I visited a specialist maker of heavy-load AGVs for press shops and steel halls. It sells through dealers, whose fitters do the servicing with hand tools and a 2 t hoist. It needs a steerable drive wheel unit that also raises and lowers the vehicle's deck: 120 a year, at a works cost below €24,000.

**Work**
- 20 t on each unit.
- At least 24 m/min on the level. Short 5% ramps, and holding on them with the power off.
- Turning on the spot under full load, with the heading free over at least 120° each way. A failed drive must not wind up the vehicle's cables.
- Raising the loaded deck at least 100 mm within a minute. A burst hose must not drop it.
- Full grip on floors that fall up to 2.5° across the unit.

**Supply from the vehicle**
- 48 V, at most 6 kW for traction.
- Oil at 63 bar and 6 l/min, with relief at 100 bar.

**Fit**
- The deck takes 24 M16 screws on a 776 mm circle. Its underside is at most 700 mm above the floor with the lift down.
- The deck has an opening of 650 mm, with 320 mm of height above its underside.
- Below the deck, the turning unit must stay within a 1,450 mm circle.
- At least 40 mm of ground clearance.
- At most 1,750 kg.

**Surroundings**
- Dry halls at 5 to 40 °C, with metal dust.
- A fitter beside the unit must not be able to get a hand drawn into it.

Our shop is a plate fabricator and machine shop. Its gear hobs stop at module 6, and its machining centre for castings takes just under 440 mm across.

The designer's answer:

**What 20 tonnes asks for**

The payload presses with 20,000 × 9.81 = 196 kN. With about 1.6 t of unit, the floor carries 212 kN. I assume 2% rolling resistance, so a 5% ramp needs 0.07 × 212 = 14.8 kN of pull, and holding on it needs 10.6 kN. Turning on the spot scrubs the treads. I estimate about 10 kN m for that, still to be tested.

**Steering without a steering motor**

A single driven wheel would put all 196 kN on one tread, and would still need a second motor and reducer to turn it against the scrub. Two driven wheels with a steering motor on top would need a third drive, which the cost aim can't bear. So two driven wheels carry 98 kN of payload each and steer by their difference in speed. Their brakes hold the heading.

Each wheel has a bought 3 kW servo motor of 9.55 N m. A 139:1 planetary reducer and a 64:51 gear pair make 174:1. At 87% efficiency that gives 1,450 N m at the wheel, and 3,625 N m at peak. On a 250 mm radius, the pair pulls 11.6 kN rated and 29 kN at peak. A 5% ramp takes 1.3 times the rated torque. The wheels are 836 mm apart, so the peak turning moment is 14.5 × 0.836 = 12.1 kN m. Turning under full load is work for seconds, not minutes.

**Two long drives inside 1,450 mm**

Reducer and motor are 431 + 280 = 711 mm long. Two of them in line with two 200 mm wheels would measure 1,822 mm. So each drive lies across the frame, one ahead of the axle and one behind. Each motor passes the opposite wheel with 30 mm to spare, and the gear pair bridges the 345 mm between drive and axle.

The teeth are module 6, the shop's largest. At peak they carry 3,625 / 0.192 = 18.9 kN over 54 mm, about 140 MPa at the root. Both gears are 42CrMo4, hobbed and induction hardened. The reducer is rated at 9,000 N m and sees 9.55 × 2.5 × 139 = 3,320.

**A still axle, and wheels that lose weight**

The 42CrMo4 axle does not turn, so the weight bends it one way only. At the root of the inner bearing seat, 100 mm thick, the load acts 83 mm further out: 98.1 × 83 = 8.1 kN m, or 83 MPa, and about 2.2 × 83 = 183 at the R2.5 fillet. Two opposed tapered roller bearings carry each wheel.

Solid iron wheels would add about 80 kg each and use up most of what the mass limit leaves. A sand-cast ductile iron core with nine ribs needs only a pattern and core boxes, which suits 240 wheels a year. Its faces are 436 mm across and its crown 439.8, so the machining centre's exact limit must be checked first. The urethane rubber tread is cured on the core and keyed into 36 holes.

**Both wheels on the floor**

The frame rocks on two 80 mm pins along the direction of travel. Stop bars meet the side plates at 3.1°. At rest each pin takes 98 kN. Peak pull acts at the floor, 280 mm below the pins, whose bushes are 205 mm apart, so it adds 29 × 280 / 205 = 40 kN to one of them. Then 138 kN acts 30 mm from the wall: 4.1 kN m, or 83 MPa. That pin's bronze bush sees 138,000 / (80 × 39) = 44 MPa.

**Keeping side load out of the cylinder**

One central cylinder lifts. Several small ones would have to be kept in step. At 6.3 MPa a 200 mm bore gives 198 kN, and less than the load while the piston's boss covers part of its face. A 220 mm bore gives 239 kN, and still 216 kN in that position.

Peak pull acts at the floor, 635 mm below the guides at full lift: 29 × 0.635 = 18.4 kN m. A 140 mm rod bolted to the undercarriage would be 140⁴ / (4 × 70⁴) = 4 times as stiff as four 70 mm posts, so it would take most of that moment into its wear bands. Instead the rod ends in a dome that tilts in a greased bronze saddle, the saddle slides on the undercarriage, and the posts do the guiding. Each carries about 4.6 kN m, or 137 MPa, in a bronze liner 80 mm long, whose ends see about 6 × 4,600,000 / (70 × 80²) = 62 MPa.

**Turning under the deck**

A bought four-point slewing ring matches the deck's 776 mm circle and carries weight, pull and moment. A nose on the guide plate meets a block under the outer ring at 165° each way, so the cables can't wind up. A small pinion on the ring's teeth drives the heading encoder.

Pressure hoses could follow the turn in a loop, as the cables do. An oil swivel round the cylinder lets them stay still. The burst valve sits in the barrel wall, behind the hoses and the swivel's seals.

The vehicle's cables plug into five inlets on the guide plate. From there two 19 mm power cables hang in loops of about 80 mm radius, which take up lift and rock. That is 4.2 cable diameters, where moving cables usually need 7.5, so the loops must grow to about 140 mm. The signal inlets have 12 pins and the encoder bus has 5, so 24 V can't reach a 5 V encoder.

**Plate, bar and one casting**

At 120 a year, castings for the frame would not pay for their patterns. Frame and rocker are flame-cut S355, welded and stress relieved. Only then are the seats for axle, reducers, pins and bushes bored and faced, from outside and half a turn apart, so each seat must be reachable from outside. Rings too large for the lathe are milled from flame-cut blanks. Guards are 2 mm sheet.

**Building it and taking it apart**

Frame, pins and axle come first. The upper unit is built separately: guide plate, ring, cylinder, oil swivel, then the rocker with its posts. It is lowered onto the pins, and the split lugs are closed from below through a window in the base plate. Drives, wheels and guards follow. Once the motors are unplugged and the harness is unscrewed from the frame, the lift comes off again with the drives in place. Two M10 eyes, good for 230 kg each, lift the ring and the oil swivel in the shop. A fitter with a hoist would hang the whole unit on them all the same, so both come out after assembly. Four swivelling M16 eyes sit in the ring's deck holes instead, until the deck goes on. Of four slings I count on two. At 0.8 m long they lean 29°, so an eye carries 1,573 / 2 / cos 29° = 900 kg of its rated 1,500. These eyes also lift the upper unit alone, and a trial lift must show that both hang upright.

**The targets, one by one**

- 20 t: to be tested. Axle, pins and posts stay under half their steels' yield. The saddle carries 25 MPa, and the plate under it an estimated 240 MPa at its screw holes. Both need a fatigue sum and a proof load, as do the frame's cross walls. The treads, at 106 kN each, need a running trial, and the ring's rating and the liners' 62 MPa need their suppliers' word.
- Speed: met, 3,000 / 174 × 0.5π = 27 m/min against 24.
- 5% ramp: met at 2% rolling resistance. The brakes hold 20 N m against 7.6 needed.
- Turning on the spot: to be tested, 12.1 kN m against about 10.
- Heading: met, 165° each way against 120°, with a stop.
- Lift: met on time, 110 mm in 42 s against 60. The start needs a trial: 216 − 196 leaves 20 kN for the raised parts, friction and return pressure. If that is short, the piston's boss must shrink.
- Burst hose: valve fitted, to be tested.
- Cross fall: met, 3.1° against 2.5°. With the lift down, the wheels pass about 6 mm under the guide plate at 2.5°, and 2 mm at the stops.
- 48 V: met by the motors. Oil at 63 bar: as for the lift. At the 100 bar relief, the barrel sees 10 × 111.5 / 12.5 = 89 MPa beside its oil way, under a third of its yield.
- 6 kW: met on the level, 4.2 × 0.45 / 0.87 = 2.2 kW. To stay within it, the drivers must hold the unit well below 21 m/min on a 5% ramp (6 × 0.87 / 14.8 = 0.35 m/s, before the motors' own losses) and well below 5 rpm when it turns on the spot under full load. The motor maker's loss data must set both.
- Deck: met. The ring's face is at 620 mm of 700, and the column stands 283 mm of 320 above it, within 580 mm of 650 across.
- Turning circle: met, about 1,300 mm over the motor leads against 1,450.
- Ground clearance: 50 mm unloaded against 40. The running trial must show that the tread's squash and wear take under 10.
- Mass: met, about 1,570 kg against 1,750.
- Servicing: the 2 t hoist can lift the unit. Work with hand tools has yet to be tried, on a wheel and a drive.
- Dust and temperature: seals and wipers are fitted, to be tested.
- Hands: missed by the unit alone. A channel shuts both sides of each drive's mesh. Each pinion runs in a hood with a floor, since a low case would leave its crown open, and without the floor a hand could reach it from below. But the hood ends 86 mm from the wheel gear and its floor 130 mm, so the pinion can still be touched there, and the treads run open. So does the encoder's pinion on the ring's teeth, which can draw in a finger as the unit turns. The vehicle's skirt must keep people out, and needs a switch that stops both drives when it is opened.
- Cost: not costed. The parts list must be priced against €24,000 before release. Steering without a motor, bought inline reducers and a plate frame serve it.

The model that follows has neither the skirt nor its switch, and I won't release the unit for building until the vehicle's maker has taken on both.

design.py (build123d, millimetres) builds the pieces and their assembly, and ends with product, the parts list, where each made piece names the folder of its shop programs. Its other words: bodies: what moves as one, the first standing still; joins: how the copies of a body hold; joints: a tree, each at 0 in the pose drawn; holds_by: the pair that keeps a setting, or hand, or load; flexible: thin and springy; stops: copies that meet at the end of a range; couples: gears, screws, belts and cables; cables: drawn only; order: each copy with the way it comes from, and how far; show: about six seconds of the product at work; stands: false if it is held, hung or bolted down; mounted: what a wall, door or bench holds; part_of: the larger machine; carries: the load of its use; yearly: how many are made in a year; spec: the ratings, loads, sizes and flows of such a product; drives: what moves each axis; tools: tool points with their payload; unit: two parts of one bought reducer or screw. Part 1 of 4:

FILE: design.py
"""Heavy AGV drive wheel unit: two driven wheels that steer by their difference, on a rocking frame under a hydraulic lift and a slewing ring."""
from math import acos, asin, atan2, cos, degrees, hypot, pi, radians, sin, sqrt, tan

from build123d import *


# Threads, fits and seal grooves
PITCH = {4: 0.7, 5: 0.8, 6: 1, 8: 1.25, 10: 1.5, 12: 1.75, 16: 2}
TAP_DRILL = {4: 3.3, 5: 4.2, 6: 5, 8: 6.8, 10: 8.5, 12: 10.2, 16: 14}
CLEAR = {4: 4.5, 6: 6.6, 8: 9, 10: 11, 12: 13.5, 16: 17.5}
COUNTERBORE = {8: 15, 10: 18, 12: 20, 16: 26}
G14, G38 = (13.16, 1.337, 11.8), (16.66, 1.337, 15.25)  # ISO 228 pipe threads: diameter, pitch, tap drill
M8_FINE, M10_FINE, M14_FINE, M16_FINE, M18_FINE, M25_FINE = (8, 1, 7), (10, 1, 9), (14, 1.5, 12.5), (16, 1.5, 14.5), (18, 1.5, 16.5), (25, 1.5, 23.5)
LEAD_IN, PRESS, SLIP, RUN, PORT_DEPTH = 1, 0.09, 0.06, 0.1, 15
EDGE_BREAK, CORNER_R = 0.5, 3  # on cut edges and plate corners that a hand meets
CORD, CORD_GROOVE_W, CORD_GROOVE_DEPTH = 5, 5.7, 4.1  # static O-ring groove: 18% squeeze, 84% fill
BAND_T, BAND_PLAY, SQUEEZE = 1.5, 0.2, 0.3  # wear bands are cut from guide tape

# Wheels
WHEEL_D, WHEEL_W, WHEEL_X = 500, 200, 318
AXLE_Z = WHEEL_D / 2
CORE_D = 436  # 440 is beyond the mill's travel
TREAD_EDGE_W, TREAD_EDGE_H, TREAD_EDGE_R = 12, 7, 8
CORE_CROWN, HUB_D, RIM_BORE, WEB_T = 1.9, 240, 394, 22
RIBS, RIB_T, POCKET_R, POCKET_FLOOR_R = 9, 14, 20, 10
RIM_KEYS, RIM_KEY_D, RIM_KEY_DEPTH, RIM_KEY_ROWS = 18, 20, 7, (50, 150)  # the tread flows into these holes and is keyed to the rim
GEAR_SPIGOT_D, GEAR_SPIGOT_H, HUB_WAIST_D = 210, 8, 140
INNER_BEARING, OUTER_BEARING = (100, 180, 49, 46, 39), (90, 160, 42.5, 40, 34)  # ISO 355 32220 and 32218: d, D, T, B, C
INNER_SEAT, OUTER_SEAT, CUP_GRIP = 66, 112, 0.06  # shoulders from the wheel's inner face, P7 seats
CAGE_ROOM_D, CAGE_ROOM_DEPTH = 158, 6  # DIN 5418 abutment of the 32220: room for its cage, and for a puller behind its cup
LIP_SEAL_W, LOCKNUT_D, LOCKNUT_W, LOCKNUT_PITCH = 15, 120, 19, 2
CAP_D, CAP_T, CAP_SPIGOT_H, CAP_SCREW_R, CAP_WELL_D, CAP_WELL_DEPTH = 244, 8, 13, 107, 26, 9

# Spur stage
MODULE, GEAR_TEETH, PINION_TEETH = 6, 64, 51
GEAR_W, PINION_W, BACKLASH = 59, 54, 0.25  # faced from plate of 60 and 55, so 1 mm narrower
GEAR_SCREW_R, GEAR_SCREWS, GEAR_DOWEL_D, GEAR_DOWEL_L = 118, RIBS - 1, 12, 40
CENTRES, DRIVE_Z = MODULE * (GEAR_TEETH + PINION_TEETH) / 2, 260
MESH_ANGLE = degrees(asin((DRIVE_Z - AXLE_Z) / CENTRES))
DRIVE_Y = CENTRES * cos(radians(MESH_ANGLE))
PINION_X = WHEEL_X - GEAR_W
GEAR_RECESS_D, GEAR_RECESS, PINION_RECESS_D, PINION_HUB_D, PINION_RECESS = 330, 30, 256, 116, 20
LEAD_CORRECTION = -0.035  # degrees of left-hand helix on the pinion: half of what the loaded axle tilts the wheel gear; too little to draw
SPLINES, SPLINE_BORE, SPLINE_D, SPLINE_W = 10, 72, 82, 12  # ISO 14 medium series, centred on its bore, flanks f9 in H9
END_WASHER_D, END_WASHER_T = 110, 12

# Frame
BASE_Z, BASE_T, BASE_Y, BASE_NOSE_X, BASE_WAIST_X = 50, 35, 512, 38, 215
BASE_TOP = BASE_Z + BASE_T
BASE_POCKET, BASE_POCKET_AT, BASE_POCKET_DEPTH, BASE_POCKET_R = (140, 216), (-133, -346), 5, 15
BASE_WINDOW, WINDOW_R = (410, 244), 40  # a driver reaches the caps of the pivot lugs through it
EDGE_HOLE_X, EDGE_HOLE_Z = (-241, -146, -51), 68
SIDE_X, SIDE_T, SIDE_BACK, SIDE_TOP, UPRIGHT_TOP, UPRIGHT_RAMP = 228, 25, 200, 364, 405, (232, 272)
CROSS_Y, CROSS_T, CROSS_TOP = 180, 50, 348
CROSS_WINDOW, CROSS_WINDOW_AT = (110, 170), (140, 215)
SEAT_DEPTH, REDUCER_SEAT_D, THRUST_SEAT_D, PIN_SEAT_D = 2, 284, 124, 126  # faces that are cut after welding
AXLE_D, AXLE_COLLAR_D, AXLE_END, CENTRE_DEPTH = 150, 120, 494, 6
AXLE_FILLET_R, CONE_CORNER = 2.5, 3  # the root of the inner bearing's seat, and the 32220's corner that clears it
KEEPER_L, KEEPER_H, KEEPER_T, KEEPER_BITE, KEEPER_PITCH = 100, 40, 12, 10, 60  # axle holder after DIN 15058
KEEPER_DROP = AXLE_D / 2 - KEEPER_BITE + KEEPER_H / 2

# Guards over the pinions: hoods with a floor
GUARD_T, GUARD_BEND_R, GUARD_X, GUARD_BOTTOM, GUARD_LEDGE_END, CHEEK_BACK, CHEEK_BOTTOM = 2, 2, 375, 55, 444, 262, 396
GUARD_LINE = [(CHEEK_BACK, BASE_Z + GUARD_T), (BASE_Y, BASE_Z + GUARD_T), (BASE_Y, UPRIGHT_TOP + 0.5), (436, UPRIGHT_TOP + 0.5), (372, 426), (305, 426), (240, 402)]  # its inside
GUARD_SCREW_Z, GUARD_SLOT = (EDGE_HOLE_Z + 4, 226, 362), (22, 7)
BRUSHED_EDGE = 0.3  # what the deburring brush takes off a sheet's edges

# Channels that shut both nips of each mesh
FINGER_GAP = 4
NIP_HALF, NIP_SCREW_PITCH, NIP_PIN_PITCH = 100, 164, 132  # across the line of centres
NIP_PIN_D, NIP_PIN_L, NIP_PIN_PROUD, NIP_PIN_DEPTH, NIP_PIN_PLAY = 5, 12, 4, 10, 0.4  # two dowels keep the channel clear of the teeth
NIP_FROM = sqrt((MODULE * (GEAR_TEETH / 2 + 1) + FINGER_GAP) ** 2 - NIP_HALF ** 2)
NIP_TO = CENTRES - sqrt((MODULE * (PINION_TEETH / 2 + 1) + FINGER_GAP) ** 2 - NIP_HALF ** 2)
NIP_AT, NIP_W, NIP_LEG = (NIP_FROM + NIP_TO) / 2, NIP_TO - NIP_FROM, WHEEL_X - FINGER_GAP - SIDE_X - SIDE_T

# Reducer (size 307, three stages) and servo motor (130 frame)
REDUCER_RATIO, REDUCER_PILOT_D, REDUCER_FLANGE_T, REDUCER_SCREW_R, REDUCER_SCREWS, REDUCER_L = 139, 200, 18, 125, 12, 431
REDUCER_SKIN = [(141, -SEAT_DEPTH), (141, REDUCER_FLANGE_T), (112, REDUCER_FLANGE_T), (112, 66), (120, 68), (143, 108), (148, 110), (148, 154), (145, 155), (145, 158), (148, 159),
                (148, 202), (146, 204), (122, 204), (119, 228), (116, 232), (122, 235), (122, 276), (120, 278), (99, 278), (97, 302), (94, 305), (100, 308), (100, 340), (98, 342),
                (79, 342), (76, 352), (74, 398)]
REDUCER_BOLT_RINGS = [(133, 204, 12, 12, 16), (110, 278, 10, 12, 16), (89, 342, 8, 8, 0)]  # radius, face, thread, count, first angle
MOTOR_SQUARE, MOTOR_PILOT_D, MOTOR_SCREW_R, MOTOR_SHAFT_D, MOTOR_SHAFT_L, MOTOR_LUG_T = 130, 110, 72.5, 22, 55, 12
MOTOR_STEPS, MOTOR_CAP_D = (19, 147, 165, 205, 243, 280), 80  # ends of flange, stator, rear flange, brake housing, fins, encoder cap
MOTOR_TORQUE, MOTOR_OVERLOAD, MOTOR_RPM, EFFICIENCY = 9.55, 2.5, 3000, 0.87  # swivelling on the spot under full load takes twice the rated torque
MOTOR_X = REDUCER_L - SIDE_X
PLUG_L, PLUG_W, PLUG_MOUTH, CRIMP_L, LEAD_D = 70, 22, 4, 30, 8

# Rocker and guide posts
PIVOT_Z, PIN_D, PIN_PLAY, PIN_HEAD_D, PIN_HEAD_T, PIN_SCREW_R = 280, 80, 0.2, 124, 16, 51
LUG_T, LUG_W, LUG_CAP_W, LUG_CAP_H, LUG_CAP_T, LUG_SCREW_X = 45, 200, 148, 70, 40, 61  # the lugs are split, so that the lift comes off with the drives in place
BUSH_D, BUSH_FLANGE_D, BUSH_FLANGE_T, ROCK_PLAY = 95, 120, 8, 0.25
BUSH_CRUSH, BUSH_CLOSES = 0.05, 0.04  # the cap's grip on the bronze, and what its bore loses by it
BUSH_GROOVE_W, BUSH_GROOVE_DEPTH = 4, 1.5  # leads the grease round the pin to the loaded crown
PIN_NIPPLE_TURN = -45  # the angled nipple looks up and away from the wall, over the reducer
PIN_Y, BUSH_L = CROSS_Y - SEAT_DEPTH, LUG_T - SEAT_DEPTH
BUSH_Y = CROSS_Y - CROSS_T + SEAT_DEPTH - ROCK_PLAY - BUSH_FLANGE_T
LUG_Y = BUSH_Y - BUSH_L
LOBED_Z, LOBED_T, LOBED_HALF, LOBE_R, NOTCH_HALF, NOTCH_DEPTH, NOTCH_R = 395, 35, 245, 68, 112, 42, 20
LOBED_TOP = LOBED_Z + LOBED_T
STOP_X, STOP_W, STOP_H, STOP_L = 237, 40, 18, 380
STOP_NOTCH_D = 76  # the bar stands back from the harness holes; both bars are alike
STOP_ARM = (STOP_X, LOBED_Z - STOP_H - PIVOT_Z)
ROCK = round(degrees(atan2(STOP_ARM[1], STOP_ARM[0]) - asin((SIDE_TOP - PIVOT_Z) / hypot(*STOP_ARM))), 2)
POST_D, POST_XY, POST_TOP, POST_SEAT = 70, 177, 697, 18
POST_PLAY = 0.08  # 70 f7 over the chrome; the liners are sized last, bored to H8 in one set-up after pressing into the guide plate
SOCKET_D, SOCKET_H, SOCKET_SCREW_R = 124, 27, 48
GUIDE_D, GUIDE_H = 106, 31
GUIDE_SPIGOT_D, LINER_D, LINER_L, GUIDE_WIPER_W, GUIDE_WIPER_GRIP, GUIDE_LIP_H = 98, 85, 80, 6, 0.9, 2
GUIDE_SPIGOT_L = LINER_L + 2 * GUIDE_WIPER_W + GUIDE_LIP_H - GUIDE_H

# Slewing ring 011.30.710 and guide plate
RING_TOP, RING_H, RING_STEP, RING_FACE_W = 620, 70, 10, 60
RING_TIP_D, RING_LAND_D, RING_RACE_D, RING_BORE, RING_BALL_D = 850.8, 812, 710, 608, 30
RING_MODULE, RING_TEETH, RING_SHIFT, RING_OUTER_PCD, RING_INNER_PCD, RING_HOLES = 6, 139, 0.5, 776, 644, 24  # JB/T 2300
RING_TURN, RING_FIRST_TOOTH, RING_EYE_ANGLE = 3.5, 0.9, -22.5
PLATE_D, PLATE_RIM_T = 710, 40
PLATE_T, PLATE_BOSS_D = 60, 592  # inside its rim the plate is thicker
WHEEL_RELIEF_X, WHEEL_RELIEF_W, WHEEL_RELIEF_DEPTH, WHEEL_RELIEF_R = 300, 264, 20, 10  # room under the rim for the wheels as they rock
RING_PILOT_D, RING_PILOT_H = RING_BORE - 0.2, 2
RING_Z = RING_TOP - RING_STEP - RING_H
PLATE_TOP = RING_Z + RING_PILOT_H
PLATE_Z, RIM_Z = PLATE_TOP - PLATE_T, PLATE_TOP - PLATE_RIM_T

# Swivel stop: a block under the outer ring and a nose on the guide plate
SWIVEL_RANGE, BLOCK_L, BLOCK_W, BLOCK_H, NOSE_REACH, NOSE_ROOT_R = 165, 144, 36, 22, 402, 6
BLOCK_ANGLE = RING_TURN + 1.5 * 360 / RING_HOLES
BLOCK_R, BLOCK_SCREW_Y = polar(RING_OUTER_PCD / 2, 180 / RING_HOLES)

# Harness from the guide plate down to the drives
POWER_D, SIGNAL_HARNESS_D = 19, 8
HARNESS_X, POWER_INLET_Y, HARNESS_HOLE_D, HARNESS_HOLE_Y = -186, 96, 60, 85  # the power cables hang inside the frame, past the stop bar's notches
POWER_INLETS = [(HARNESS_X, side * POWER_INLET_Y) for side in (-1, 1)]  # front drive, rear drive
FEEDBACK_INLETS, BUS_INLET = [(HARNESS_X, -57), (-56, 256)], (122, 246)  # front drive, rear drive; swivel encoder
SIGNAL_INLETS = [*FEEDBACK_INLETS, BUS_INLET]
CLIP_X, POWER_CLIP_Z, SIGNAL_CLIP_Z, BASE_CLIP_Y, LOOP_R, LOOP_Z = 20, 118, 160, 268, 80, 185
OUTLET_Z, OUTLET_SCREW_PITCH, OUTLET_FLANGE_T, OUTLET_POWER_X, OUTLET_SIGNAL_X = 250, 44, 6, 212, 165
OUTLET_X, OUTLET_BOX = SIDE_X + SIDE_T / 2, (88, 70, 28)

# Lift cylinder
BARREL_D, HEAD_TOP, BLEED_Z, TEST_PORT_Z, GLAND_Z = 273, 897, 853, 596, 860
STROKE, BORE, ROD_D, BARREL_Z, BARREL_TOP = 110, 220, 140, 470, 810
COLLAR_D, CLAMP_D, CLAMP_T, CLAMP_SCREW_R, CLAMP_SCREWS = 295, 368, 28, 167, 8
COLLAR_H = PLATE_Z - BARREL_Z
PILOT_D, PILOT_H, PILOT_RELIEF = 280, 48, (290, 10)  # the barrel's register in the guide plate
LAND_D, LAND_W, LAND_RAMP = 276, 12, 4  # the sleeve's O-rings seal on three raised lands and pass clear over every hole
GLAND_SEAT_D, GLAND_SEAT_TOP, GLAND_RAMP = 223, 601, 4  # the piston's seal passes clear of the test port
PISTON_Z, PISTON_H, PISTON_STEP_D, PISTON_GAP, PISTON_SEAL, PISTON_BAND_W = 700, 75, 208, 0.8, (199, 8), 30
PISTON_TOP = PISTON_Z + PISTON_H
PISTON_BOSS_D, PISTON_BOSS_H, PISTON_SEAL_AT, PISTON_BAND_AT = 124, 9, 23, 48
PISTON_SLOT_W, PISTON_SLOT_DEPTH = 20, 4  # lets the oil inside the boss while that lies on the head
ROD_SEAT, ROD_SCREW_R, ROD_NECK_D, ROD_NECK_H, ROD_THREAD, ROD_STUB_H, ROD_WELL = 4, 22, 105, 22, (100, 3), 70, (14, 160)
ROD_BALL_R, ROD_FLAT_D, SADDLE_BORE, SADDLE_FLOAT = 200, 80, 90, 1.5  # the rod's domed foot tilts in a saddle that slides on the rocker, so the posts take the side loads
ROD_SHOULDER_D, ROD_SHOULDER_L, ROD_SCREW_THREAD_L, ROD_SCREW_HEAD = 20, 40, 22, (30, 14)  # ISO 7379 shoulder screws, tight on the rod
ROD_HOLE_D, ROD_END_PLAY = 24, 1  # the rocker is free on their shoulders, and hangs on their heads only when the wheels are off the floor
ROD_Z, SADDLE_Z, SADDLE_D = LOBED_Z - ROD_END_PLAY + ROD_SHOULDER_L, LOBED_TOP - ROD_SEAT, ROD_D - 2 * SADDLE_FLOAT
HEAD_THREAD, HEAD_SEAL_D, HEAD_POCKET_D, HEAD_FLOOR_Z = (226, 2), 230, 120, 825
LID_D, LID_T, LID_SCREW_R = 170, 6, 72
GLAND_FLANGE_T, GLAND_SCREW_R, GLAND_SCREWS, GLAND_NOSE_D, GLAND_NOSE_H = 25, 123, 12, 196, 14
GLAND_H = PISTON_Z - STROKE - BARREL_Z
WIPER, ROD_SEAL, ROD_BAND_W = (148, 6, -18), (155, 12, 0), 40  # ISO 6195 and ISO 5597 grooves: diameter, width, height
ROD_BANDS_AT, GLAND_CORD_AT = (33, 94), 92
OIL_WAY_D, OIL_WAY_R, PISTON_PORT_Z, FEED_Z, BLEED_D, BLEED_R = 8, 123, 770, 695, 8, 85
DEEP_WAY = [(M14_FINE[2], 585), (10, FEED_Z + 5)]  # diameter and end of each step
BURST_VALVE_L, BURST_VALVE_BORE, BURST_PORT_DEPTH = 14, 5, 17  # in the barrel's own wall, behind the hoses and all seals of the swivel
MAGNET_D, MAGNET_T, SPACER_T, SENSOR_TIP = 33, 8, 5, 42  # the spacer keeps the magnet off the steel; the sensor is blind over its last 36.5
WORKING_MPA, RELIEF_MPA, PAYLOAD_KG = 6.3, 10, 20000

# Oil swivel and its brackets
SWIVEL_D, SWIVEL_Z, SWIVEL_TOP, STEP_D, STEP_H = 402, 663, 800, 342, 12
PORT_ANGLE, NIPPLE_ANGLE, PORT_MID, PORT_OFFSET, LEAK_OFFSET = -31, -41, 735.5, 14.5, 50
SLEEVE_D, SLEEVE_GAP, THRUST_D, THRUST_T, SLEEVE_SCREW_R, SLEEVE_SCREW_ANGLE = 330, 0.6, 380, 8, 153, 12
SLEEVE_Z = SWIVEL_Z + THRUST_T
SLEEVE_CORDS_Z, SLEEVE_ROOMS_Z, SLEEVE_ROOM_DEPTH = (680, PORT_MID, 790), ((690, 726), (744, 780)), 2
SWIVEL_SEAL, SWIVEL_SEAL_OFFSET, SWIVEL_BAND_W, SWIVEL_BAND_OFFSET, OIL_GROOVE = (6.3, 7), 26.5, 9.5, 38, (8, 5)  # width and depth
LEAK_GROOVE, OUTER_SEAL_OFFSET = (5, 3), 58  # what passes a pressure seal is caught before an outer seal and led to its leak port
LEAK_D, LEAK_LINK_R = 5, 153  # a way in the sleeve joins both leak grooves, so the upper leak port drains them
SWIVEL_GREASE_D, SWIVEL_GREASE_R = 10, 181  # from the nipple down to the thrust ring
STEP_EYE_R, STEP_EYE_ANGLE, STEP_HOLE_ANGLE = 155, -113, 28
BRACKET_W, BRACKET_Y, BRACKET_T, BRACKET_REACH, BRACKET_SLOT, BRACKET_SLOT_Z, BRACKET_SLOT_R = 260, 214, 10, 95, (90, 48), 584, 14
FOOT_L, FOOT_W, FOOT_T, FOOT_SCREW_X, FOOT_SCREW_Y = 200, 32, 15, 78, 188

# Swivel encoder: 58 mm clamping flange
ENCODER_ANGLE, ENCODER_TEETH, ENCODER_GEAR_W, ENCODER_HUB, ENCODER_BACKLASH = 75, 17, 20, (30, 11), 0.2
ENCODER_D, ENCODER_PILOT_D, ENCODER_SCREW_R, ENCODER_SHAFT_D = 58, 36, 24, 10
ENCODER_R = RING_MODULE * ((RING_TEETH + ENCODER_TEETH) / 2 + RING_SHIFT)
ARM_T, ARM_BEND_R, ARM_W, ARM_START, ARM_RISE_AT, ARM_SCREW_AT, ARM_SCREW_PITCH, ARM_NOSE, ARM_SLOT_L = 5, 8, 76, 262, 415, 280, 44, 38, 14
ENCODER_GEAR_Z = RING_Z + 6

UP, DOWN = (Align.CENTER, Align.CENTER, Align.MIN), (Align.CENTER, Align.CENTER, Align.MAX)


# Features that many pieces share
def circle_of(r, count, first=0):
    return [polar(r, first + 360 * k / count) for k in range(count)]


def outward(angle, r=1):
    return (*polar(r, angle), 0)


def at(points, z, from_below=False):
    """Places on the level z, their +Z pointing out of the metal."""
    return Locations(*[Location((x, y, z), (180 if from_below else 0, 0, 0)) for x, y in points])


def radial(r, angle, z):
    """A place on a round wall, its +Z pointing outward."""
    return Location(Plane(origin=(*polar(r, angle), z), x_dir=(0, 0, 1), z_dir=(*polar(1, angle), 0)))


def hole(d, depth):
    Cylinder(d / 2, depth, align=DOWN, mode=Mode.SUBTRACT)


def lead_in(d, size=LEAD_IN):
    Cone(d / 2, d / 2 + size, size, align=DOWN, mode=Mode.SUBTRACT)


def drill_depth(d, depth):
    return depth + 2 * PITCH[d]


def tapped(d, depth):
    hole(d, depth)
    hole(TAP_DRILL[d], drill_depth(d, depth))


def tapped_and_sunk(d, depth):
    tapped(d, depth)
    with Locations((0, 0, EDGE_BREAK)):
        lead_in(d, 2 * EDGE_BREAK)


def port(thread, depth):
    hole(thread[0], depth)
    hole(thread[2], depth + 3)


def counterbored(d, depth, through):
    hole(CLEAR[d], through)
    hole(COUNTERBORE[d], depth)


def half_section(points):
    """The sketch of a turned piece from its (radius, height) corners."""
    with BuildSketch(Plane.XZ) as sketch:
        with BuildLine():
            Polyline(*points, close=True)
        make_face()
    return sketch.sketch


def outline(corners, plane=Plane.XY):
    """The sketch of a plate from its corners, (x, y) or (x, y, radius)."""
    with BuildSketch(plane) as sketch:
        with BuildLine():
            Polyline(*[c[:2] for c in corners], close=True)
        make_face()
        for corner in corners:
            if len(corner) == 3:
                fillet(sketch.vertices().sort_by_distance((*corner[:2], 0))[0], corner[2])
    return sketch.sketch


def groove(d_from, d_to, middle, width):
    """Turns a ring groove."""
    revolve(half_section([(d_from / 2, middle - width / 2), (d_to / 2, middle - width / 2), (d_to / 2, middle + width / 2), (d_from / 2, middle + width / 2)]), Axis.Z, mode=Mode.SUBTRACT)


def edges_at(part, *levels):
    """The edges that lie flat on those levels."""
    return [edge for edge in part.edges() if any(all(abs((edge @ t).Z - z) < 1e-4 for t in (0, 0.5, 1)) for z in levels)]


def sheet_section(line, thickness, radius):
    """Corners of a bent sheet's section: line is its face on the left of travel."""
    headings = [atan2(b[1] - a[1], b[0] - a[0]) for a, b in zip(line, line[1:])]
    near, far = [], []
    for point, before, after in zip(line, headings[:1] + headings, headings + headings[-1:]):
        turn = (after - before + pi) % (2 * pi) - pi
        reach, normal = thickness / cos(turn / 2), before + turn / 2 - pi / 2
        radii = [(), ()] if abs(turn) < 1e-6 else [(radius,), (radius + thickness,)][::1 if turn > 0 else -1]
        near.append((*point, *radii[0]))
        far.append((point[0] + reach * cos(normal), point[1] + reach * sin(normal), *radii[1]))
    return near + far[::-1]


def spur_teeth(module, teeth, backlash, shift=0, tip_d=None, first=0):
    """The sketch of a 20 degree involute gear with a tooth at the angle first."""
    pitch_r, pressure = module * teeth / 2, radians(20)
    base_r, root_r = pitch_r * cos(pressure), pitch_r - module * (1.25 - shift)
    tip_r = tip_d / 2 if tip_d else pitch_r + module * (1 + shift)
    thickness = module * (pi / 2 + 2 * shift * tan(pressure)) - backlash

    def half_angle(r):
        roll = acos(min(base_r / r, 1))
        return degrees(thickness / 2 / pitch_r + tan(pressure) - pressure - tan(roll) + roll)

    def fillet_point(share):
        """Radius and angle on the root fillet that the hob's rounded corner leaves."""
        corner_r = 0.2 * module
        depth = pitch_r - root_r - corner_r
        rolled, centre = share * depth / tan(pressure), (module * pi - thickness) / 2 - depth * tan(pressure) - corner_r / cos(pressure)
        stretch = 1 + corner_r / hypot(rolled, depth)
        x, y = rolled * stretch, pitch_r - depth * stretch
        return hypot(x, y), 180 / teeth - degrees(atan2(x, y) + (centre - rolled) / pitch_r)

    root, start_r = [fillet_point(share) for share in (0, 0.1, 0.25, 0.45, 0.7)], fillet_point(1)[0]
    flank = [(r, half_angle(r)) for r in (start_r + (tip_r - start_r) * f for f in (0, 0.1, 0.25, 0.5, 0.75, 1))]
    edges = []
    for k in range(teeth):
        middle = first + 360 * k / teeth
        for side in (-1, 1):
            edges += [Edge.make_spline([Vector(polar(r, middle + side * a)) for r, a in curve]) for curve in (root + flank[:1], flank)]
        edges.append(Edge.make_three_point_arc(*[polar(tip_r, middle + side * flank[-1][1]) for side in (-1, 0, 1)]))
        edges.append(Edge.make_three_point_arc(*[polar(root_r, middle + 180 / teeth + side * (180 / teeth - root[0][1])) for side in (-1, 0, 1)]))
    return Face(Wire(edges))


# Hole patterns
POSTS = [(sx * POST_XY, sy * POST_XY) for sx, sy in ((-1, -1), (1, -1), (1, 1), (-1, 1))]
SOCKET_SCREWS = circle_of(SOCKET_SCREW_R, 4, 0)
SOCKET_HOLES = [(x + dx, y + dy) for x, y in POSTS for dx, dy in SOCKET_SCREWS]
ROD_HOLES = circle_of(ROD_SCREW_R, 3)
PIN_HOLES = circle_of(PIN_SCREW_R, 4, 45)
KEEPER_HOLES = [(side * KEEPER_PITCH / 2, -KEEPER_DROP) for side in (-1, 1)]
REDUCER_HOLES = circle_of(REDUCER_SCREW_R, REDUCER_SCREWS)
MOTOR_HOLES = circle_of(MOTOR_SCREW_R, 4, 45)
GEAR_DOWEL, GEAR_HOLES = circle_of(GEAR_SCREW_R, RIBS)[:1], circle_of(GEAR_SCREW_R, RIBS)[1:]  # one at the root of each rib
CAP_HOLES = circle_of(CAP_SCREW_R, 4)
RING_INNER_HOLES, RING_OUTER_HOLES = circle_of(RING_INNER_PCD / 2, RING_HOLES), circle_of(RING_OUTER_PCD / 2, RING_HOLES)
LOW_SCREW_HOLES = [(x, y) for x, y in RING_INNER_HOLES if abs(x) > WHEEL_RELIEF_X]  # over the wheels the heads are low
RING_SCREW_HOLES = [point for point in RING_INNER_HOLES if point not in LOW_SCREW_HOLES]
BLOCK_HOLES = [(0, side * BLOCK_SCREW_Y) for side in (-1, 1)]
LUG_HOLES = [(side * LUG_SCREW_X, 0) for side in (-1, 1)]
RIM_KEY_SPOTS = [(360 * (k + row / 2) / RIM_KEYS, z) for row, z in enumerate(RIM_KEY_ROWS) for k in range(RIM_KEYS)]
CLAMP_HOLES = circle_of(CLAMP_SCREW_R, CLAMP_SCREWS, 0)
GLAND_HOLES = circle_of(GLAND_SCREW_R, GLAND_SCREWS, 180 / GLAND_SCREWS)
LID_HOLES = circle_of(LID_SCREW_R, 4, 45)
SLEEVE_HOLES = [polar(SLEEVE_SCREW_R, half + a) for half in (0, 180) for a in (90 - SLEEVE_SCREW_ANGLE, 90 + SLEEVE_SCREW_ANGLE)]
FOOT_HOLES = [(sx * FOOT_SCREW_X, sy * FOOT_SCREW_Y) for sy in (1, -1) for sx in (-1, 1)]
ARM_HOLES = [(ARM_SCREW_AT, side * ARM_SCREW_PITCH / 2) for side in (-1, 1)]
ARM_PLATE_HOLES = [polar(hypot(x, y), ENCODER_ANGLE + degrees(atan2(y, x))) for x, y in ARM_HOLES]
ENCODER_HOLES = circle_of(ENCODER_SCREW_R, 3)
CLIP_HOLES = [(CLIP_X, POWER_CLIP_Z), (CLIP_X, SIGNAL_CLIP_Z), (-CLIP_X, POWER_CLIP_Z)]  # the last is used in the rear wall
BASE_CLIP_HOLES = [(0, side * BASE_CLIP_Y) for side in (1, -1)]  # the frame is the same either way round
HARNESS_HOLES = [(HARNESS_X, side * HARNESS_HOLE_Y) for side in (-1, 1)]
OUTLET_HOLES = [(0, side * OUTLET_SCREW_PITCH / 2) for side in (-1, 1)]
NIP_HOLES, NIP_PINS = ([(NIP_AT, side * pitch / 2) for side in (-1, 1)] for pitch in (NIP_SCREW_PITCH, NIP_PIN_PITCH))
NIP_PLATE_HOLES, NIP_PLATE_PINS = ([polar(hypot(x, y), MESH_ANGLE + degrees(atan2(y, x))) for x, y in points] for points in (NIP_HOLES, NIP_PINS))
BASE_POCKETS = [(side * BASE_POCKET_AT[0], side * BASE_POCKET_AT[1]) for side in (1, -1)]


# Frame: a weldment, stress relieved, then bored and faced from outside
def base_plate_plan():
    with BuildSketch() as plan:
        edge = SIDE_X + SIDE_T
        half = [(-edge, -BASE_Y), (-BASE_NOSE_X, -BASE_Y), (BASE_WAIST_X, -SIDE_BACK), (edge, -SIDE_BACK)]
        add(outline([(side * x, side * y, CORNER_R) for side in (1, -1) for x, y in half]))
        RectangleRounded(*BASE_WINDOW, WINDOW_R, mode=Mode.SUBTRACT)
    return plan.sketch


def make_base_plate():
    with BuildPart() as part:
        extrude(base_plate_plan(), BASE_T)
        with BuildSketch(Plane.XY.offset(BASE_T)):
            with Locations(*BASE_POCKETS):
                RectangleRounded(*BASE_POCKET, BASE_POCKET_R)
        extrude(amount=-BASE_POCKET_DEPTH, mode=Mode.SUBTRACT)
        chamfer(edges_at(part, 0, BASE_T), EDGE_BREAK)
        with at(BASE_CLIP_HOLES, BASE_T):
            tapped_and_sunk(6, 17)
        with Locations(*[Location((side * x, -side * BASE_Y, EDGE_HOLE_Z - BASE_Z), (side * 90, 0, 0)) for side in (1, -1) for x in EDGE_HOLE_X]):
            tapped_and_sunk(6, 18)
    return part.part


def side_plate_plan():
    return outline([(-SIDE_BACK, BASE_TOP), (BASE_Y, BASE_TOP), (BASE_Y, UPRIGHT_TOP, 4), (UPRIGHT_RAMP[1], UPRIGHT_TOP, 20), (UPRIGHT_RAMP[0], SIDE_TOP, 20), (-SIDE_BACK, SIDE_TOP, 4)])


def make_side_plate():
    """x runs toward its drive, y is the height above the floor, z points outboard."""
    with BuildPart() as part:
        extrude(side_plate_plan(), SIDE_T)
        chamfer(edges_at(part, 0, SIDE_T), EDGE_BREAK)
        with at([(0, AXLE_Z)], SIDE_T):
            hole(AXLE_D, SIDE_T)
            lead_in(AXLE_D)
        with at([(DRIVE_Y, DRIVE_Z)], 0, from_below=True):
            hole(REDUCER_SEAT_D, SEAT_DEPTH)
        with at([(DRIVE_Y, DRIVE_Z)], SEAT_DEPTH, from_below=True):
            hole(REDUCER_PILOT_D, SIDE_T)
            lead_in(REDUCER_PILOT_D)
        with at([(DRIVE_Y + x, DRIVE_Z + y) for x, y in REDUCER_HOLES] + [(x, AXLE_Z + y) for x, y in KEEPER_HOLES], SIDE_T):
            hole(12, SIDE_T)
        with at([(x, AXLE_Z + y) for x, y in NIP_PLATE_HOLES], SIDE_T):
            tapped_and_sunk(6, 18)
        with at([(x, AXLE_Z + y) for x, y in NIP_PLATE_PINS], SIDE_T):
            hole(NIP_PIN_D, NIP_PIN_DEPTH)
            lead_in(NIP_PIN_D, EDGE_BREAK)
        with Locations(*[Location((BASE_Y, z, -EDGE_HOLE_X[0] - SIDE_X), (0, 90, 0)) for z in GUARD_SCREW_Z[1:]]):
            tapped_and_sunk(6, 18)
        with Locations(*[Location((-SIDE_BACK, OUTLET_Z + y, OUTLET_X - SIDE_X), (0, -90, 0)) for _, y in OUTLET_HOLES]):
            tapped(6, 13)
    return part.part


def make_cross_wall():
    """y is the height above the floor, z points outward."""
    with BuildPart() as part:
        with BuildSketch():
            with Locations((0, (BASE_TOP + CROSS_TOP) / 2)):
                Rectangle(2 * SIDE_X, CROSS_TOP - BASE_TOP)
            with Locations(*[(side * CROSS_WINDOW_AT[0], CROSS_WINDOW_AT[1]) for side in (-1, 1)]):
                RectangleRounded(*CROSS_WINDOW, WINDOW_R / 2, mode=Mode.SUBTRACT)
        extrude(amount=CROSS_T)
        with at([(0, PIVOT_Z)], CROSS_T):
            hole(PIN_SEAT_D, SEAT_DEPTH)
        with at([(0, PIVOT_Z)], 0, from_below=True):
            hole(THRUST_SEAT_D, SEAT_DEPTH)
        with at([(0, PIVOT_Z)], CROSS_T - SEAT_DEPTH):
            hole(PIN_D, CROSS_T)
            lead_in(PIN_D)
        with at([(x, PIVOT_Z + y) for x, y in PIN_HOLES], CROSS_T - SEAT_DEPTH):
            tapped(8, 20)
        with at(CLIP_HOLES, 0, from_below=True):
            tapped(6, 17)
    return part.part


AXLE_SHOULDER = WHEEL_X + INNER_SEAT - INNER_BEARING[2]
LOCKNUT_X = WHEEL_X + OUTER_SEAT + OUTER_BEARING[2]
INNER_SEAT_R, OUTER_SEAT_R = ((bearing[0] - 0.02) / 2 for bearing in (INNER_BEARING, OUTER_BEARING))  # g6
AXLE_RELIEF = (OUTER_BEARING[0] - 3, LOCKNUT_X - 4, 4)
AXLE_HALF = [((AXLE_D - SLIP) / 2, AXLE_SHOULDER - 8), (AXLE_D / 2 - 2, AXLE_SHOULDER - 4), (AXLE_COLLAR_D / 2, AXLE_SHOULDER - 4), (AXLE_COLLAR_D / 2, AXLE_SHOULDER),
             (INNER_SEAT_R, AXLE_SHOULDER), (INNER_SEAT_R, WHEEL_X + INNER_SEAT), (OUTER_SEAT_R, WHEEL_X + INNER_SEAT + 20), (OUTER_SEAT_R, AXLE_END - 2), (OUTER_BEARING[0] / 2 - 2, AXLE_END)]  # M90 x 2 ends
KEEPER_SLOT_X, KEEPER_SLOT_W = SIDE_X + SIDE_T + KEEPER_T / 2, KEEPER_T + 2  # 1 mm each way for the welded frame's width


def make_axle():
    with BuildPart() as part:
        half = AXLE_HALF + [(CENTRE_DEPTH * tan(radians(30)), AXLE_END), (0, AXLE_END - CENTRE_DEPTH)]
        revolve(half_section([(r, -z) for r, z in half[::-1]] + half), Axis.Z)
        fillet(ShapeList(edges_at(part, -AXLE_SHOULDER, AXLE_SHOULDER)).group_by(SortBy.LENGTH)[0], AXLE_FILLET_R)
        for side in (-1, 1):
            groove(AXLE_RELIEF[0], AXLE_D, side * AXLE_RELIEF[1], AXLE_RELIEF[2])
            with Locations((0, -AXLE_D + KEEPER_BITE, side * KEEPER_SLOT_X)):
                Box(AXLE_D, AXLE_D, KEEPER_SLOT_W, mode=Mode.SUBTRACT)
    return part.part


def make_keeper_plate():
    with BuildPart() as part:
        with BuildSketch():
            with Locations((0, -(AXLE_D / 2 - KEEPER_BITE + 0.2 + KEEPER_H / 2))):
                RectangleRounded(KEEPER_L, KEEPER_H, 10)
        extrude(amount=KEEPER_T)
        with at(KEEPER_HOLES, KEEPER_T):
            hole(CLEAR[12], KEEPER_T)
    return part.part


# Guard: x runs toward the drive, y is the height above the floor, z is measured outboard from the side plate's inner face
GUARD_W, GUARD_HUMP_FROM = GUARD_X - SIDE_X, SIDE_T + 0.5


def cut_edges(part):
    """The edges round both skins of a bent guard."""
    skins = [face for face in part.faces() if max(edge.length for edge in face.edges()) > GUARD_W / 2 and not any(abs(edge.length - GUARD_T) < 1e-4 for edge in face.edges())]
    return [edge for edge in part.edges() if sum(edge in face.edges() for face in skins) == 1]


def make_guard():
    with BuildPart() as part:
        extrude(outline(sheet_section(GUARD_LINE, GUARD_T, GUARD_BEND_R)), GUARD_W, dir=(0, 0, 1))
        with Locations((0, GUARD_BOTTOM)):  # the floor stops at the frame's outer face
            Box(GUARD_LEDGE_END, 2 * UPRIGHT_TOP, GUARD_HUMP_FROM, align=Align.MIN, mode=Mode.SUBTRACT)
            Box(2 * BASE_Y, UPRIGHT_TOP, GUARD_HUMP_FROM, align=(Align.MIN, Align.MAX, Align.MIN), mode=Mode.SUBTRACT)
        with BuildSketch(Plane.YZ.offset(BASE_Y)):
            with Locations(*[(z, -EDGE_HOLE_X[0] - SIDE_X) for z in GUARD_SCREW_Z]):
                SlotOverall(*GUARD_SLOT)
        extrude(amount=GUARD_T, mode=Mode.SUBTRACT)
        chamfer(cut_edges(part), BRUSHED_EDGE)
    return part.part


def hump_at(y):
    """The height of the guard's inside at that distance from the axle."""
    (y0, z0), (y1, z1) = next((a, b) for a, b in zip(GUARD_LINE[1:], GUARD_LINE[2:]) if b[0] <= y)
    return z0 + (z1 - z0) * (y - y0) / (y1 - y0)


def outer_cheek_plan():
    bends = [(*p, GUARD_BEND_R + GUARD_T) for p in GUARD_LINE[1:-1]]
    return outline([GUARD_LINE[0], *bends, (CHEEK_BACK, hump_at(CHEEK_BACK))])


def make_outer_cheek():
    with BuildPart() as part:
        extrude(outer_cheek_plan(), GUARD_T)
        chamfer(edges_at(part, 0, GUARD_T), BRUSHED_EDGE)
    return part.part


def make_inner_cheek():
    with BuildPart() as part:
        front, back = GUARD_LINE[3][0] - 4, GUARD_LINE[-1][0] + 2
        bends = [(*p, GUARD_BEND_R + GUARD_T) for p in GUARD_LINE[4:-1]]
        extrude(outline([(back, CHEEK_BOTTOM), (front, CHEEK_BOTTOM), (front, hump_at(front)), *bends, (back, hump_at(back))]), GUARD_T)
    return part.part


NIP_LINE = [(-NIP_HALF, NIP_LEG), (-NIP_HALF, GUARD_T), (NIP_HALF, GUARD_T), (NIP_HALF, NIP_LEG)]  # its inside


def make_nip_guard():
    """x runs from the axle to the pinion; z = 0 lies on the side plate, behind the gears, and the legs stand out between them."""
    with BuildPart() as part:
        extrude(outline(sheet_section(NIP_LINE, GUARD_T, GUARD_BEND_R), Plane.YZ.offset(NIP_AT)), NIP_W / 2, both=True)
        with at(NIP_HOLES, GUARD_T):
            hole(CLEAR[6], GUARD_T)
        with at(NIP_PINS, GUARD_T):
            hole(NIP_PIN_D + NIP_PIN_PLAY, GUARD_T)
    return part.part


# Wheel: z = 0 is its inner face
def rim_keys():
    return Locations(*[radial(CORE_D / 2 + CORE_CROWN, angle, z) for angle, z in RIM_KEY_SPOTS])


def make_wheel_core():
    with BuildPart() as part:
        inner_r, outer_r = (INNER_BEARING[1] - CUP_GRIP) / 2, (OUTER_BEARING[1] - CUP_GRIP) / 2
        spigot_r = (GEAR_SPIGOT_D - RUN) / 2
        revolve(half_section([(inner_r + LEAD_IN, -GEAR_SPIGOT_H), (spigot_r - LEAD_IN, -GEAR_SPIGOT_H), (spigot_r, LEAD_IN - GEAR_SPIGOT_H), (spigot_r, 0), (CORE_D / 2, 0), (CORE_D / 2 + CORE_CROWN, WHEEL_W / 2),
                              (CORE_D / 2, WHEEL_W), (outer_r + LEAD_IN, WHEEL_W), (outer_r, WHEEL_W - LEAD_IN), (outer_r, OUTER_SEAT), (HUB_WAIST_D / 2, OUTER_SEAT), (HUB_WAIST_D / 2, INNER_SEAT),
                              (inner_r, INNER_SEAT), (inner_r, LEAD_IN - GEAR_SPIGOT_H)]), Axis.Z)
        add(cored_pockets(), mode=Mode.SUBTRACT)
        with at([(0, 0)], INNER_SEAT, from_below=True):
            hole(CAGE_ROOM_D, CAGE_ROOM_DEPTH)
        with rim_keys():
            hole(RIM_KEY_D, RIM_KEY_DEPTH)
        with at(GEAR_HOLES, 0, from_below=True):
            tapped(12, 27)
        with at(GEAR_DOWEL, 0, from_below=True):
            hole(GEAR_DOWEL_D, GEAR_DOWEL_L / 2)
        with at(CAP_HOLES, WHEEL_W):
            tapped(6, 15)
    return part.part

def cored_pockets():
    """The hollows between hub and rim, parted by the ribs that carry the rim."""
    with BuildPart() as part:
        with BuildSketch() as sectors:
            Circle(RIM_BORE / 2)
            Circle(HUB_D / 2, mode=Mode.SUBTRACT)
            with PolarLocations((HUB_D + RIM_BORE) / 4, RIBS):
                Rectangle(HUB_D / 2, RIB_T, mode=Mode.SUBTRACT)
            fillet(sectors.vertices(), POCKET_R)
        extrude(amount=WHEEL_W - WEB_T)
        fillet(part.edges().group_by(Axis.Z)[-1], POCKET_FLOOR_R)
    return part.part


def make_tread():
    with BuildPart() as part:
        r, edge = WHEEL_D / 2, WHEEL_D / 2 - TREAD_EDGE_H
        revolve(outline([(CORE_D / 2, 0), (edge, 0, TREAD_EDGE_R), (r, TREAD_EDGE_W, TREAD_EDGE_R), (r, WHEEL_W - TREAD_EDGE_W, TREAD_EDGE_R), (edge, WHEEL_W, TREAD_EDGE_R),
                         (CORE_D / 2, WHEEL_W), (CORE_D / 2 + CORE_CROWN, WHEEL_W / 2)], Plane.XZ), Axis.Z)
        with rim_keys():
            Cylinder(RIM_KEY_D / 2, RIM_KEY_DEPTH, align=DOWN)
    return part.part


def make_wheel_gear():
    """z = GEAR_W bears on the wheel core."""
    with BuildPart() as part:
        extrude(spur_teeth(MODULE, GEAR_TEETH, BACKLASH), GEAR_W, dir=(0, 0, 1))
        with at([(0, 0)], GEAR_W):
            hole(GEAR_SPIGOT_D, GEAR_W)
            lead_in(GEAR_SPIGOT_D)
        with at([(0, 0)], 0, from_below=True):
            hole(GEAR_RECESS_D, GEAR_RECESS)
        with at(GEAR_HOLES, GEAR_W):
            hole(CLEAR[12], GEAR_W)
        with at(GEAR_DOWEL, GEAR_W):
            hole(GEAR_DOWEL_D, GEAR_DOWEL_L / 2 + 2)
    return part.part


def spline_corners(inner_d, outer_d, width):
    """The outline of the straight-sided splines."""
    def corner(d, k, side):
        return polar(d / 2, 360 * k / SPLINES + side * degrees(asin(width / d)))

    return [corner(d, k, side) for k in range(SPLINES) for d, side in ((inner_d, -1), (outer_d, -1), (outer_d, 1), (inner_d, 1))]


BROACH_CORNERS = spline_corners(SPLINE_BORE - 2, SPLINE_D + 1, SPLINE_W)


def make_pinion():
    with BuildPart() as part:
        extrude(spur_teeth(MODULE, PINION_TEETH, BACKLASH), PINION_W, dir=(0, 0, 1))
        groove(PINION_HUB_D, PINION_RECESS_D, 0, 2 * PINION_RECESS)
        with at([(0, 0)], 0, from_below=True):
            hole(SPLINE_BORE, PINION_W)
            lead_in(SPLINE_BORE)
        extrude(outline(BROACH_CORNERS), PINION_W, dir=(0, 0, 1), mode=Mode.SUBTRACT)
    return part.part


def make_end_washer():
    with BuildPart() as part:
        with BuildSketch():
            Circle(END_WASHER_D / 2)
            Circle(CLEAR[16] / 2, mode=Mode.SUBTRACT)
        extrude(amount=END_WASHER_T)
    return part.part


CAP_SPIGOT_D = OUTER_BEARING[1] - 0.2
CAP_SECTION = [(CAP_SPIGOT_D / 2 - LEAD_IN, -CAP_SPIGOT_H), (CAP_SPIGOT_D / 2, LEAD_IN - CAP_SPIGOT_H), (CAP_SPIGOT_D / 2, 0), (CAP_D / 2, 0), (CAP_D / 2, CAP_T - 1.5), (CAP_D / 2 - 1.5, CAP_T)]
CAP_CORD_AT = -6


def make_hub_cap():
    with BuildPart() as part:
        revolve(half_section([(0, -CAP_SPIGOT_H), *CAP_SECTION, (0, CAP_T)]), Axis.Z)
        groove(OUTER_BEARING[1] - 2 * CORD_GROOVE_DEPTH, CAP_D, CAP_CORD_AT, CORD_GROOVE_W)
        with at([(0, 0)], CAP_T):
            hole(CAP_WELL_D, CAP_WELL_DEPTH)
            hole(M8_FINE[0], CAP_T + CAP_SPIGOT_H)
        with at(CAP_HOLES, CAP_T):
            hole(CLEAR[6], CAP_T)
    return part.part


# Rocker: a weldment, stress relieved, then bored and faced from outside
def make_lobed_plate():
    with BuildPart() as part:
        h, inner = LOBED_HALF, LOBED_HALF - NOTCH_DEPTH
        half = [(-h, -h, LOBE_R), (-NOTCH_HALF, -h, NOTCH_R), (-NOTCH_HALF, -inner, NOTCH_R), (NOTCH_HALF, -inner, NOTCH_R), (NOTCH_HALF, -h, NOTCH_R), (h, -h, LOBE_R)]
        extrude(outline(half + [(-x, -y, r) for x, y, r in half]), LOBED_T)
        with at(POSTS, LOBED_T):
            hole(POST_D, POST_SEAT)
            lead_in(POST_D)
        with at([(0, 0)], LOBED_T):
            hole(ROD_D, ROD_SEAT)
            lead_in(ROD_D)
        with at(POSTS, LOBED_T):
            hole(CLEAR[16], LOBED_T)
        with at(ROD_HOLES, LOBED_T):
            hole(ROD_HOLE_D, LOBED_T)
        with at(SOCKET_HOLES, LOBED_T):
            tapped(10, 22)
        with at(HARNESS_HOLES, LOBED_T):
            hole(HARNESS_HOLE_D, LOBED_T)
            lead_in(HARNESS_HOLE_D)
        with at(HARNESS_HOLES, 0, from_below=True):
            lead_in(HARNESS_HOLE_D)
    return part.part


def make_pivot_lug():
    """The upper half of the eye; y is the height above the pivot, z points outward."""
    with BuildPart() as part:
        top = LOBED_Z - PIVOT_Z
        extrude(outline([(-LUG_CAP_W / 2, 0), (LUG_CAP_W / 2, 0), (LUG_W / 2, top), (-LUG_W / 2, top)]), LUG_T)
        with at([(0, 0)], LUG_T):
            hole(BUSH_D, LUG_T)
            hole(THRUST_SEAT_D, SEAT_DEPTH)
        with at([(0, 0)], BUSH_L):
            lead_in(BUSH_D)
        with Locations(*[Location((x, 0, LUG_CAP_T / 2), (90, 0, 0)) for x, _ in LUG_HOLES]):
            tapped(12, 33)
    return part.part


def make_lug_cap():
    with BuildPart() as part:
        Box(LUG_CAP_W, LUG_CAP_H, LUG_CAP_T, align=(Align.CENTER, Align.MAX, Align.MIN))
        with at([(0, 0)], LUG_CAP_T):
            hole(BUSH_D, LUG_CAP_T)
            lead_in(BUSH_D)
        with Locations(*[Location((x, -LUG_CAP_H, LUG_CAP_T / 2), (90, 0, 0)) for x, _ in LUG_HOLES]):
            hole(CLEAR[12], LUG_CAP_H)
    return part.part


def stop_bar_plan():
    with BuildSketch() as plan:
        Rectangle(STOP_W, STOP_L)
        with Locations(*[(x + STOP_X - STOP_W / 2, y) for x, y in HARNESS_HOLES]):
            Circle(STOP_NOTCH_D / 2, mode=Mode.SUBTRACT)
    return plan.sketch


def make_stop_bar():
    with BuildPart() as part:
        extrude(Plane.XZ * stop_bar_plan(), STOP_H / 2, both=True)
    return part.part


def pressed_end(d, z):
    """Corners of a shaft's lower end with its lead-in."""
    return [(d / 2 - LEAD_IN / 2, z), (d / 2, z + 1.5 * LEAD_IN)]


BUSH_BORE = PIN_D + BUSH_CLOSES
BUSH_OUTSIDE = [*pressed_end(BUSH_D + BUSH_CRUSH, -BUSH_L), ((BUSH_D + BUSH_CRUSH) / 2, 0), (BUSH_FLANGE_D / 2, 0), (BUSH_FLANGE_D / 2, BUSH_FLANGE_T)]
BUSH_INSIDE = [(BUSH_BORE / 2 + LEAD_IN, BUSH_FLANGE_T), (BUSH_BORE / 2, BUSH_FLANGE_T - LEAD_IN), (BUSH_BORE / 2, -BUSH_L)]
BUSH_GROOVE = (PIN_D + 2 * BUSH_GROOVE_DEPTH, -BUSH_L / 2, BUSH_GROOVE_W)


def make_pivot_bush():
    with BuildPart() as part:
        revolve(half_section(BUSH_OUTSIDE + BUSH_INSIDE), Axis.Z)
        groove(PIN_D, *BUSH_GROOVE)
    return part.part


PIN_L, PIN_SEAT_L, JOURNAL_R, PIN_SEAT_R = PIN_Y - LUG_Y, CROSS_T - 2 * SEAT_DEPTH, (PIN_D - PIN_PLAY) / 2, (PIN_D - SLIP) / 2
PIN_SECTION = [(JOURNAL_R - 1.5, -PIN_L), (JOURNAL_R, 4 - PIN_L), (JOURNAL_R, -PIN_SEAT_L - 1), (PIN_SEAT_R, -PIN_SEAT_L), (PIN_SEAT_R, 0),
               (PIN_HEAD_D / 2, 0), (PIN_HEAD_D / 2, PIN_HEAD_T - LEAD_IN), (PIN_HEAD_D / 2 - LEAD_IN, PIN_HEAD_T)]
GREASE_WAY_D, GREASE_WAY_AT, GREASE_WAY_L, PIN_SCREW_SINK = 6, BUSH_L / 2 - PIN_L, PIN_L + PIN_HEAD_T / 2 + 3, 8.5


def make_pivot_pin():
    with BuildPart() as part:
        revolve(half_section([(0, -PIN_L), *PIN_SECTION, (0, PIN_HEAD_T)]), Axis.Z)
        with at(PIN_HOLES, PIN_HEAD_T):
            counterbored(8, PIN_SCREW_SINK, PIN_HEAD_T)
        with at([(0, 0)], -PIN_L, from_below=True):  # the grease way is drilled from the tip and plugged there
            hole(M10_FINE[0], 11)
            hole(M10_FINE[2], GREASE_WAY_L)
        with Locations(radial(PIN_HEAD_D / 2, 0, PIN_HEAD_T / 2)):  # the nipple sits in the rim, since the reducer stands before the head
            port(M8_FINE, 8)
            hole(GREASE_WAY_D, PIN_HEAD_D / 2)
        with Locations(radial(PIN_D / 2, 0, GREASE_WAY_AT)):
            hole(GREASE_WAY_D, PIN_D / 2)
    return part.part


POST_L = POST_TOP - LOBED_TOP + POST_SEAT
POST_FOOT_D, POST_FOOT_L, POST_RUN_D = POST_D - SLIP, POST_SEAT + SOCKET_H, POST_D - POST_PLAY
POST_SECTION = [*pressed_end(POST_FOOT_D, 0), (POST_FOOT_D / 2, POST_FOOT_L), (POST_RUN_D / 2, POST_FOOT_L + 2), (POST_RUN_D / 2, POST_L - 2), (POST_RUN_D / 2 - 2, POST_L)]


def make_guide_post():
    with BuildPart() as part:
        revolve(half_section([(0, 0), *POST_SECTION, (0, POST_L)]), Axis.Z)
        with at([(0, 0)], 0, from_below=True):
            tapped(16, 28)
        with at([(0, 0)], POST_L):
            tapped(10, 16)
    return part.part


SOCKET_OUTSIDE = [(SOCKET_D / 2, 0), (SOCKET_D / 2, SOCKET_H - LEAD_IN), (SOCKET_D / 2 - LEAD_IN, SOCKET_H)]
SOCKET_INSIDE = [(POST_D / 2 + LEAD_IN, SOCKET_H), (POST_D / 2, SOCKET_H - LEAD_IN), (POST_D / 2, LEAD_IN), (POST_D / 2 + LEAD_IN, 0)]


def make_post_socket():
    with BuildPart() as part:
        revolve(half_section(SOCKET_OUTSIDE + SOCKET_INSIDE), Axis.Z)
        with at(SOCKET_SCREWS, SOCKET_H):
            counterbored(10, 11, SOCKET_H)
    return part.part


# Carrier: guide plate and what it holds
FOOT_SINK, RING_SINK, LOW_HEAD_H, INLET_THREAD_L = 13, 17, 9, 12
PLATE_BOSS_H, LOW_SINK = RIM_Z - PLATE_Z, WHEEL_RELIEF_DEPTH + LOW_HEAD_H


def nose_corner(reach, side):
    """A point of the flank that lies flat on the stop block's end."""
    short = radians(180 - SWIVEL_RANGE)
    return reach, side * (reach * sin(short) - BLOCK_L / 2) / cos(short)


def guide_plate_plan():
    with BuildSketch() as plan:
        Circle(PLATE_D / 2)
        with BuildLine():
            corners = [nose_corner(PLATE_BOSS_D / 2, -1), nose_corner(NOSE_REACH, -1), nose_corner(NOSE_REACH, 1), nose_corner(PLATE_BOSS_D / 2, 1)]
            Polyline(*[Vector(corner).rotate(Axis.Z, BLOCK_ANGLE + 180) for corner in corners], close=True)
        make_face()
        fillet(plan.vertices().sort_by_distance(outward(BLOCK_ANGLE + 180, PLATE_D / 2))[:2], NOSE_ROOT_R)
        fillet(plan.vertices().sort_by_distance(outward(BLOCK_ANGLE + 180, NOSE_REACH))[:2], CORNER_R)
    return plan.sketch


def wheel_reliefs():
    with BuildSketch() as plan:
        with Locations(*circle_of(WHEEL_RELIEF_X + WHEEL_RELIEF_W / 2, 2)):
            RectangleRounded(WHEEL_RELIEF_W, WHEEL_RELIEF_W, WHEEL_RELIEF_R)
    return plan.sketch


def make_guide_plate():
    """z = 0 is the underside of its boss."""
    with BuildPart() as part:
        extrude(guide_plate_plan(), PLATE_T)
        groove(PLATE_BOSS_D, 2 * PLATE_D, 0, 2 * PLATE_BOSS_H)
        groove(RING_PILOT_D, 2 * PLATE_D, PLATE_T, 2 * RING_PILOT_H)  # seat of the slewing ring
        extrude(wheel_reliefs(), PLATE_BOSS_H + WHEEL_RELIEF_DEPTH, mode=Mode.SUBTRACT)
        rim = [edge for edge in edges_at(part, PLATE_BOSS_H, PLATE_T - RING_PILOT_H) if not edge.is_closed]
        reliefs = [edge for edge in edges_at(part, PLATE_BOSS_H + WHEEL_RELIEF_DEPTH) if hypot((edge @ 0.5).X, (edge @ 0.5).Y) > PLATE_D / 2 - 1]
        chamfer(edges_at(part, 0, PLATE_T) + rim + reliefs, EDGE_BREAK)
        with at([(0, 0)], 0, from_below=True):
            hole(PILOT_D, PLATE_T)
            lead_in(PILOT_D)
        with at([(0, 0)], PLATE_T):
            hole(*PILOT_RELIEF)
            lead_in(PILOT_RELIEF[0], EDGE_BREAK)
        with at(POSTS, PLATE_T):
            hole(GUIDE_SPIGOT_D, PLATE_T)
            lead_in(GUIDE_SPIGOT_D)
        for points, size in ((POWER_INLETS, M25_FINE), (SIGNAL_INLETS, M16_FINE)):
            with at(points, PLATE_T):
                hole(size[0], PORT_DEPTH)
                hole(size[2], PLATE_T)
        for points, sink in ((RING_SCREW_HOLES, RING_SINK), (LOW_SCREW_HOLES, LOW_SINK)):
            with at(points, PLATE_BOSS_H, from_below=True):
                counterbored(16, sink, PLATE_T)
        with at(RING_SCREW_HOLES, PLATE_BOSS_H, from_below=True):
            lead_in(COUNTERBORE[16], EDGE_BREAK)
        with at(FOOT_HOLES, 0, from_below=True):
            counterbored(10, FOOT_SINK, PLATE_T)
        with at(CLAMP_HOLES, 0, from_below=True):
            hole(16, 36)
            hole(TAP_DRILL[16], PLATE_T)
        with at(ARM_PLATE_HOLES, 0, from_below=True):
            tapped(8, 23)
    return part.part


def make_stop_block():
    """z = BLOCK_H bears on the outer ring."""
    with BuildPart() as part:
        Box(BLOCK_W, BLOCK_L, BLOCK_H, align=UP)
        with at(BLOCK_HOLES, 0, from_below=True):
            counterbored(16, LOW_HEAD_H, BLOCK_H)
    return part.part


LINER_TOP = GUIDE_H - GUIDE_WIPER_W - GUIDE_LIP_H
GUIDE_OUTSIDE = [*pressed_end(GUIDE_SPIGOT_D + PRESS, -GUIDE_SPIGOT_L), ((GUIDE_SPIGOT_D + PRESS) / 2, 0), (GUIDE_D / 2, 0), (GUIDE_D / 2, GUIDE_H - LEAD_IN), (GUIDE_D / 2 - LEAD_IN, GUIDE_H)]
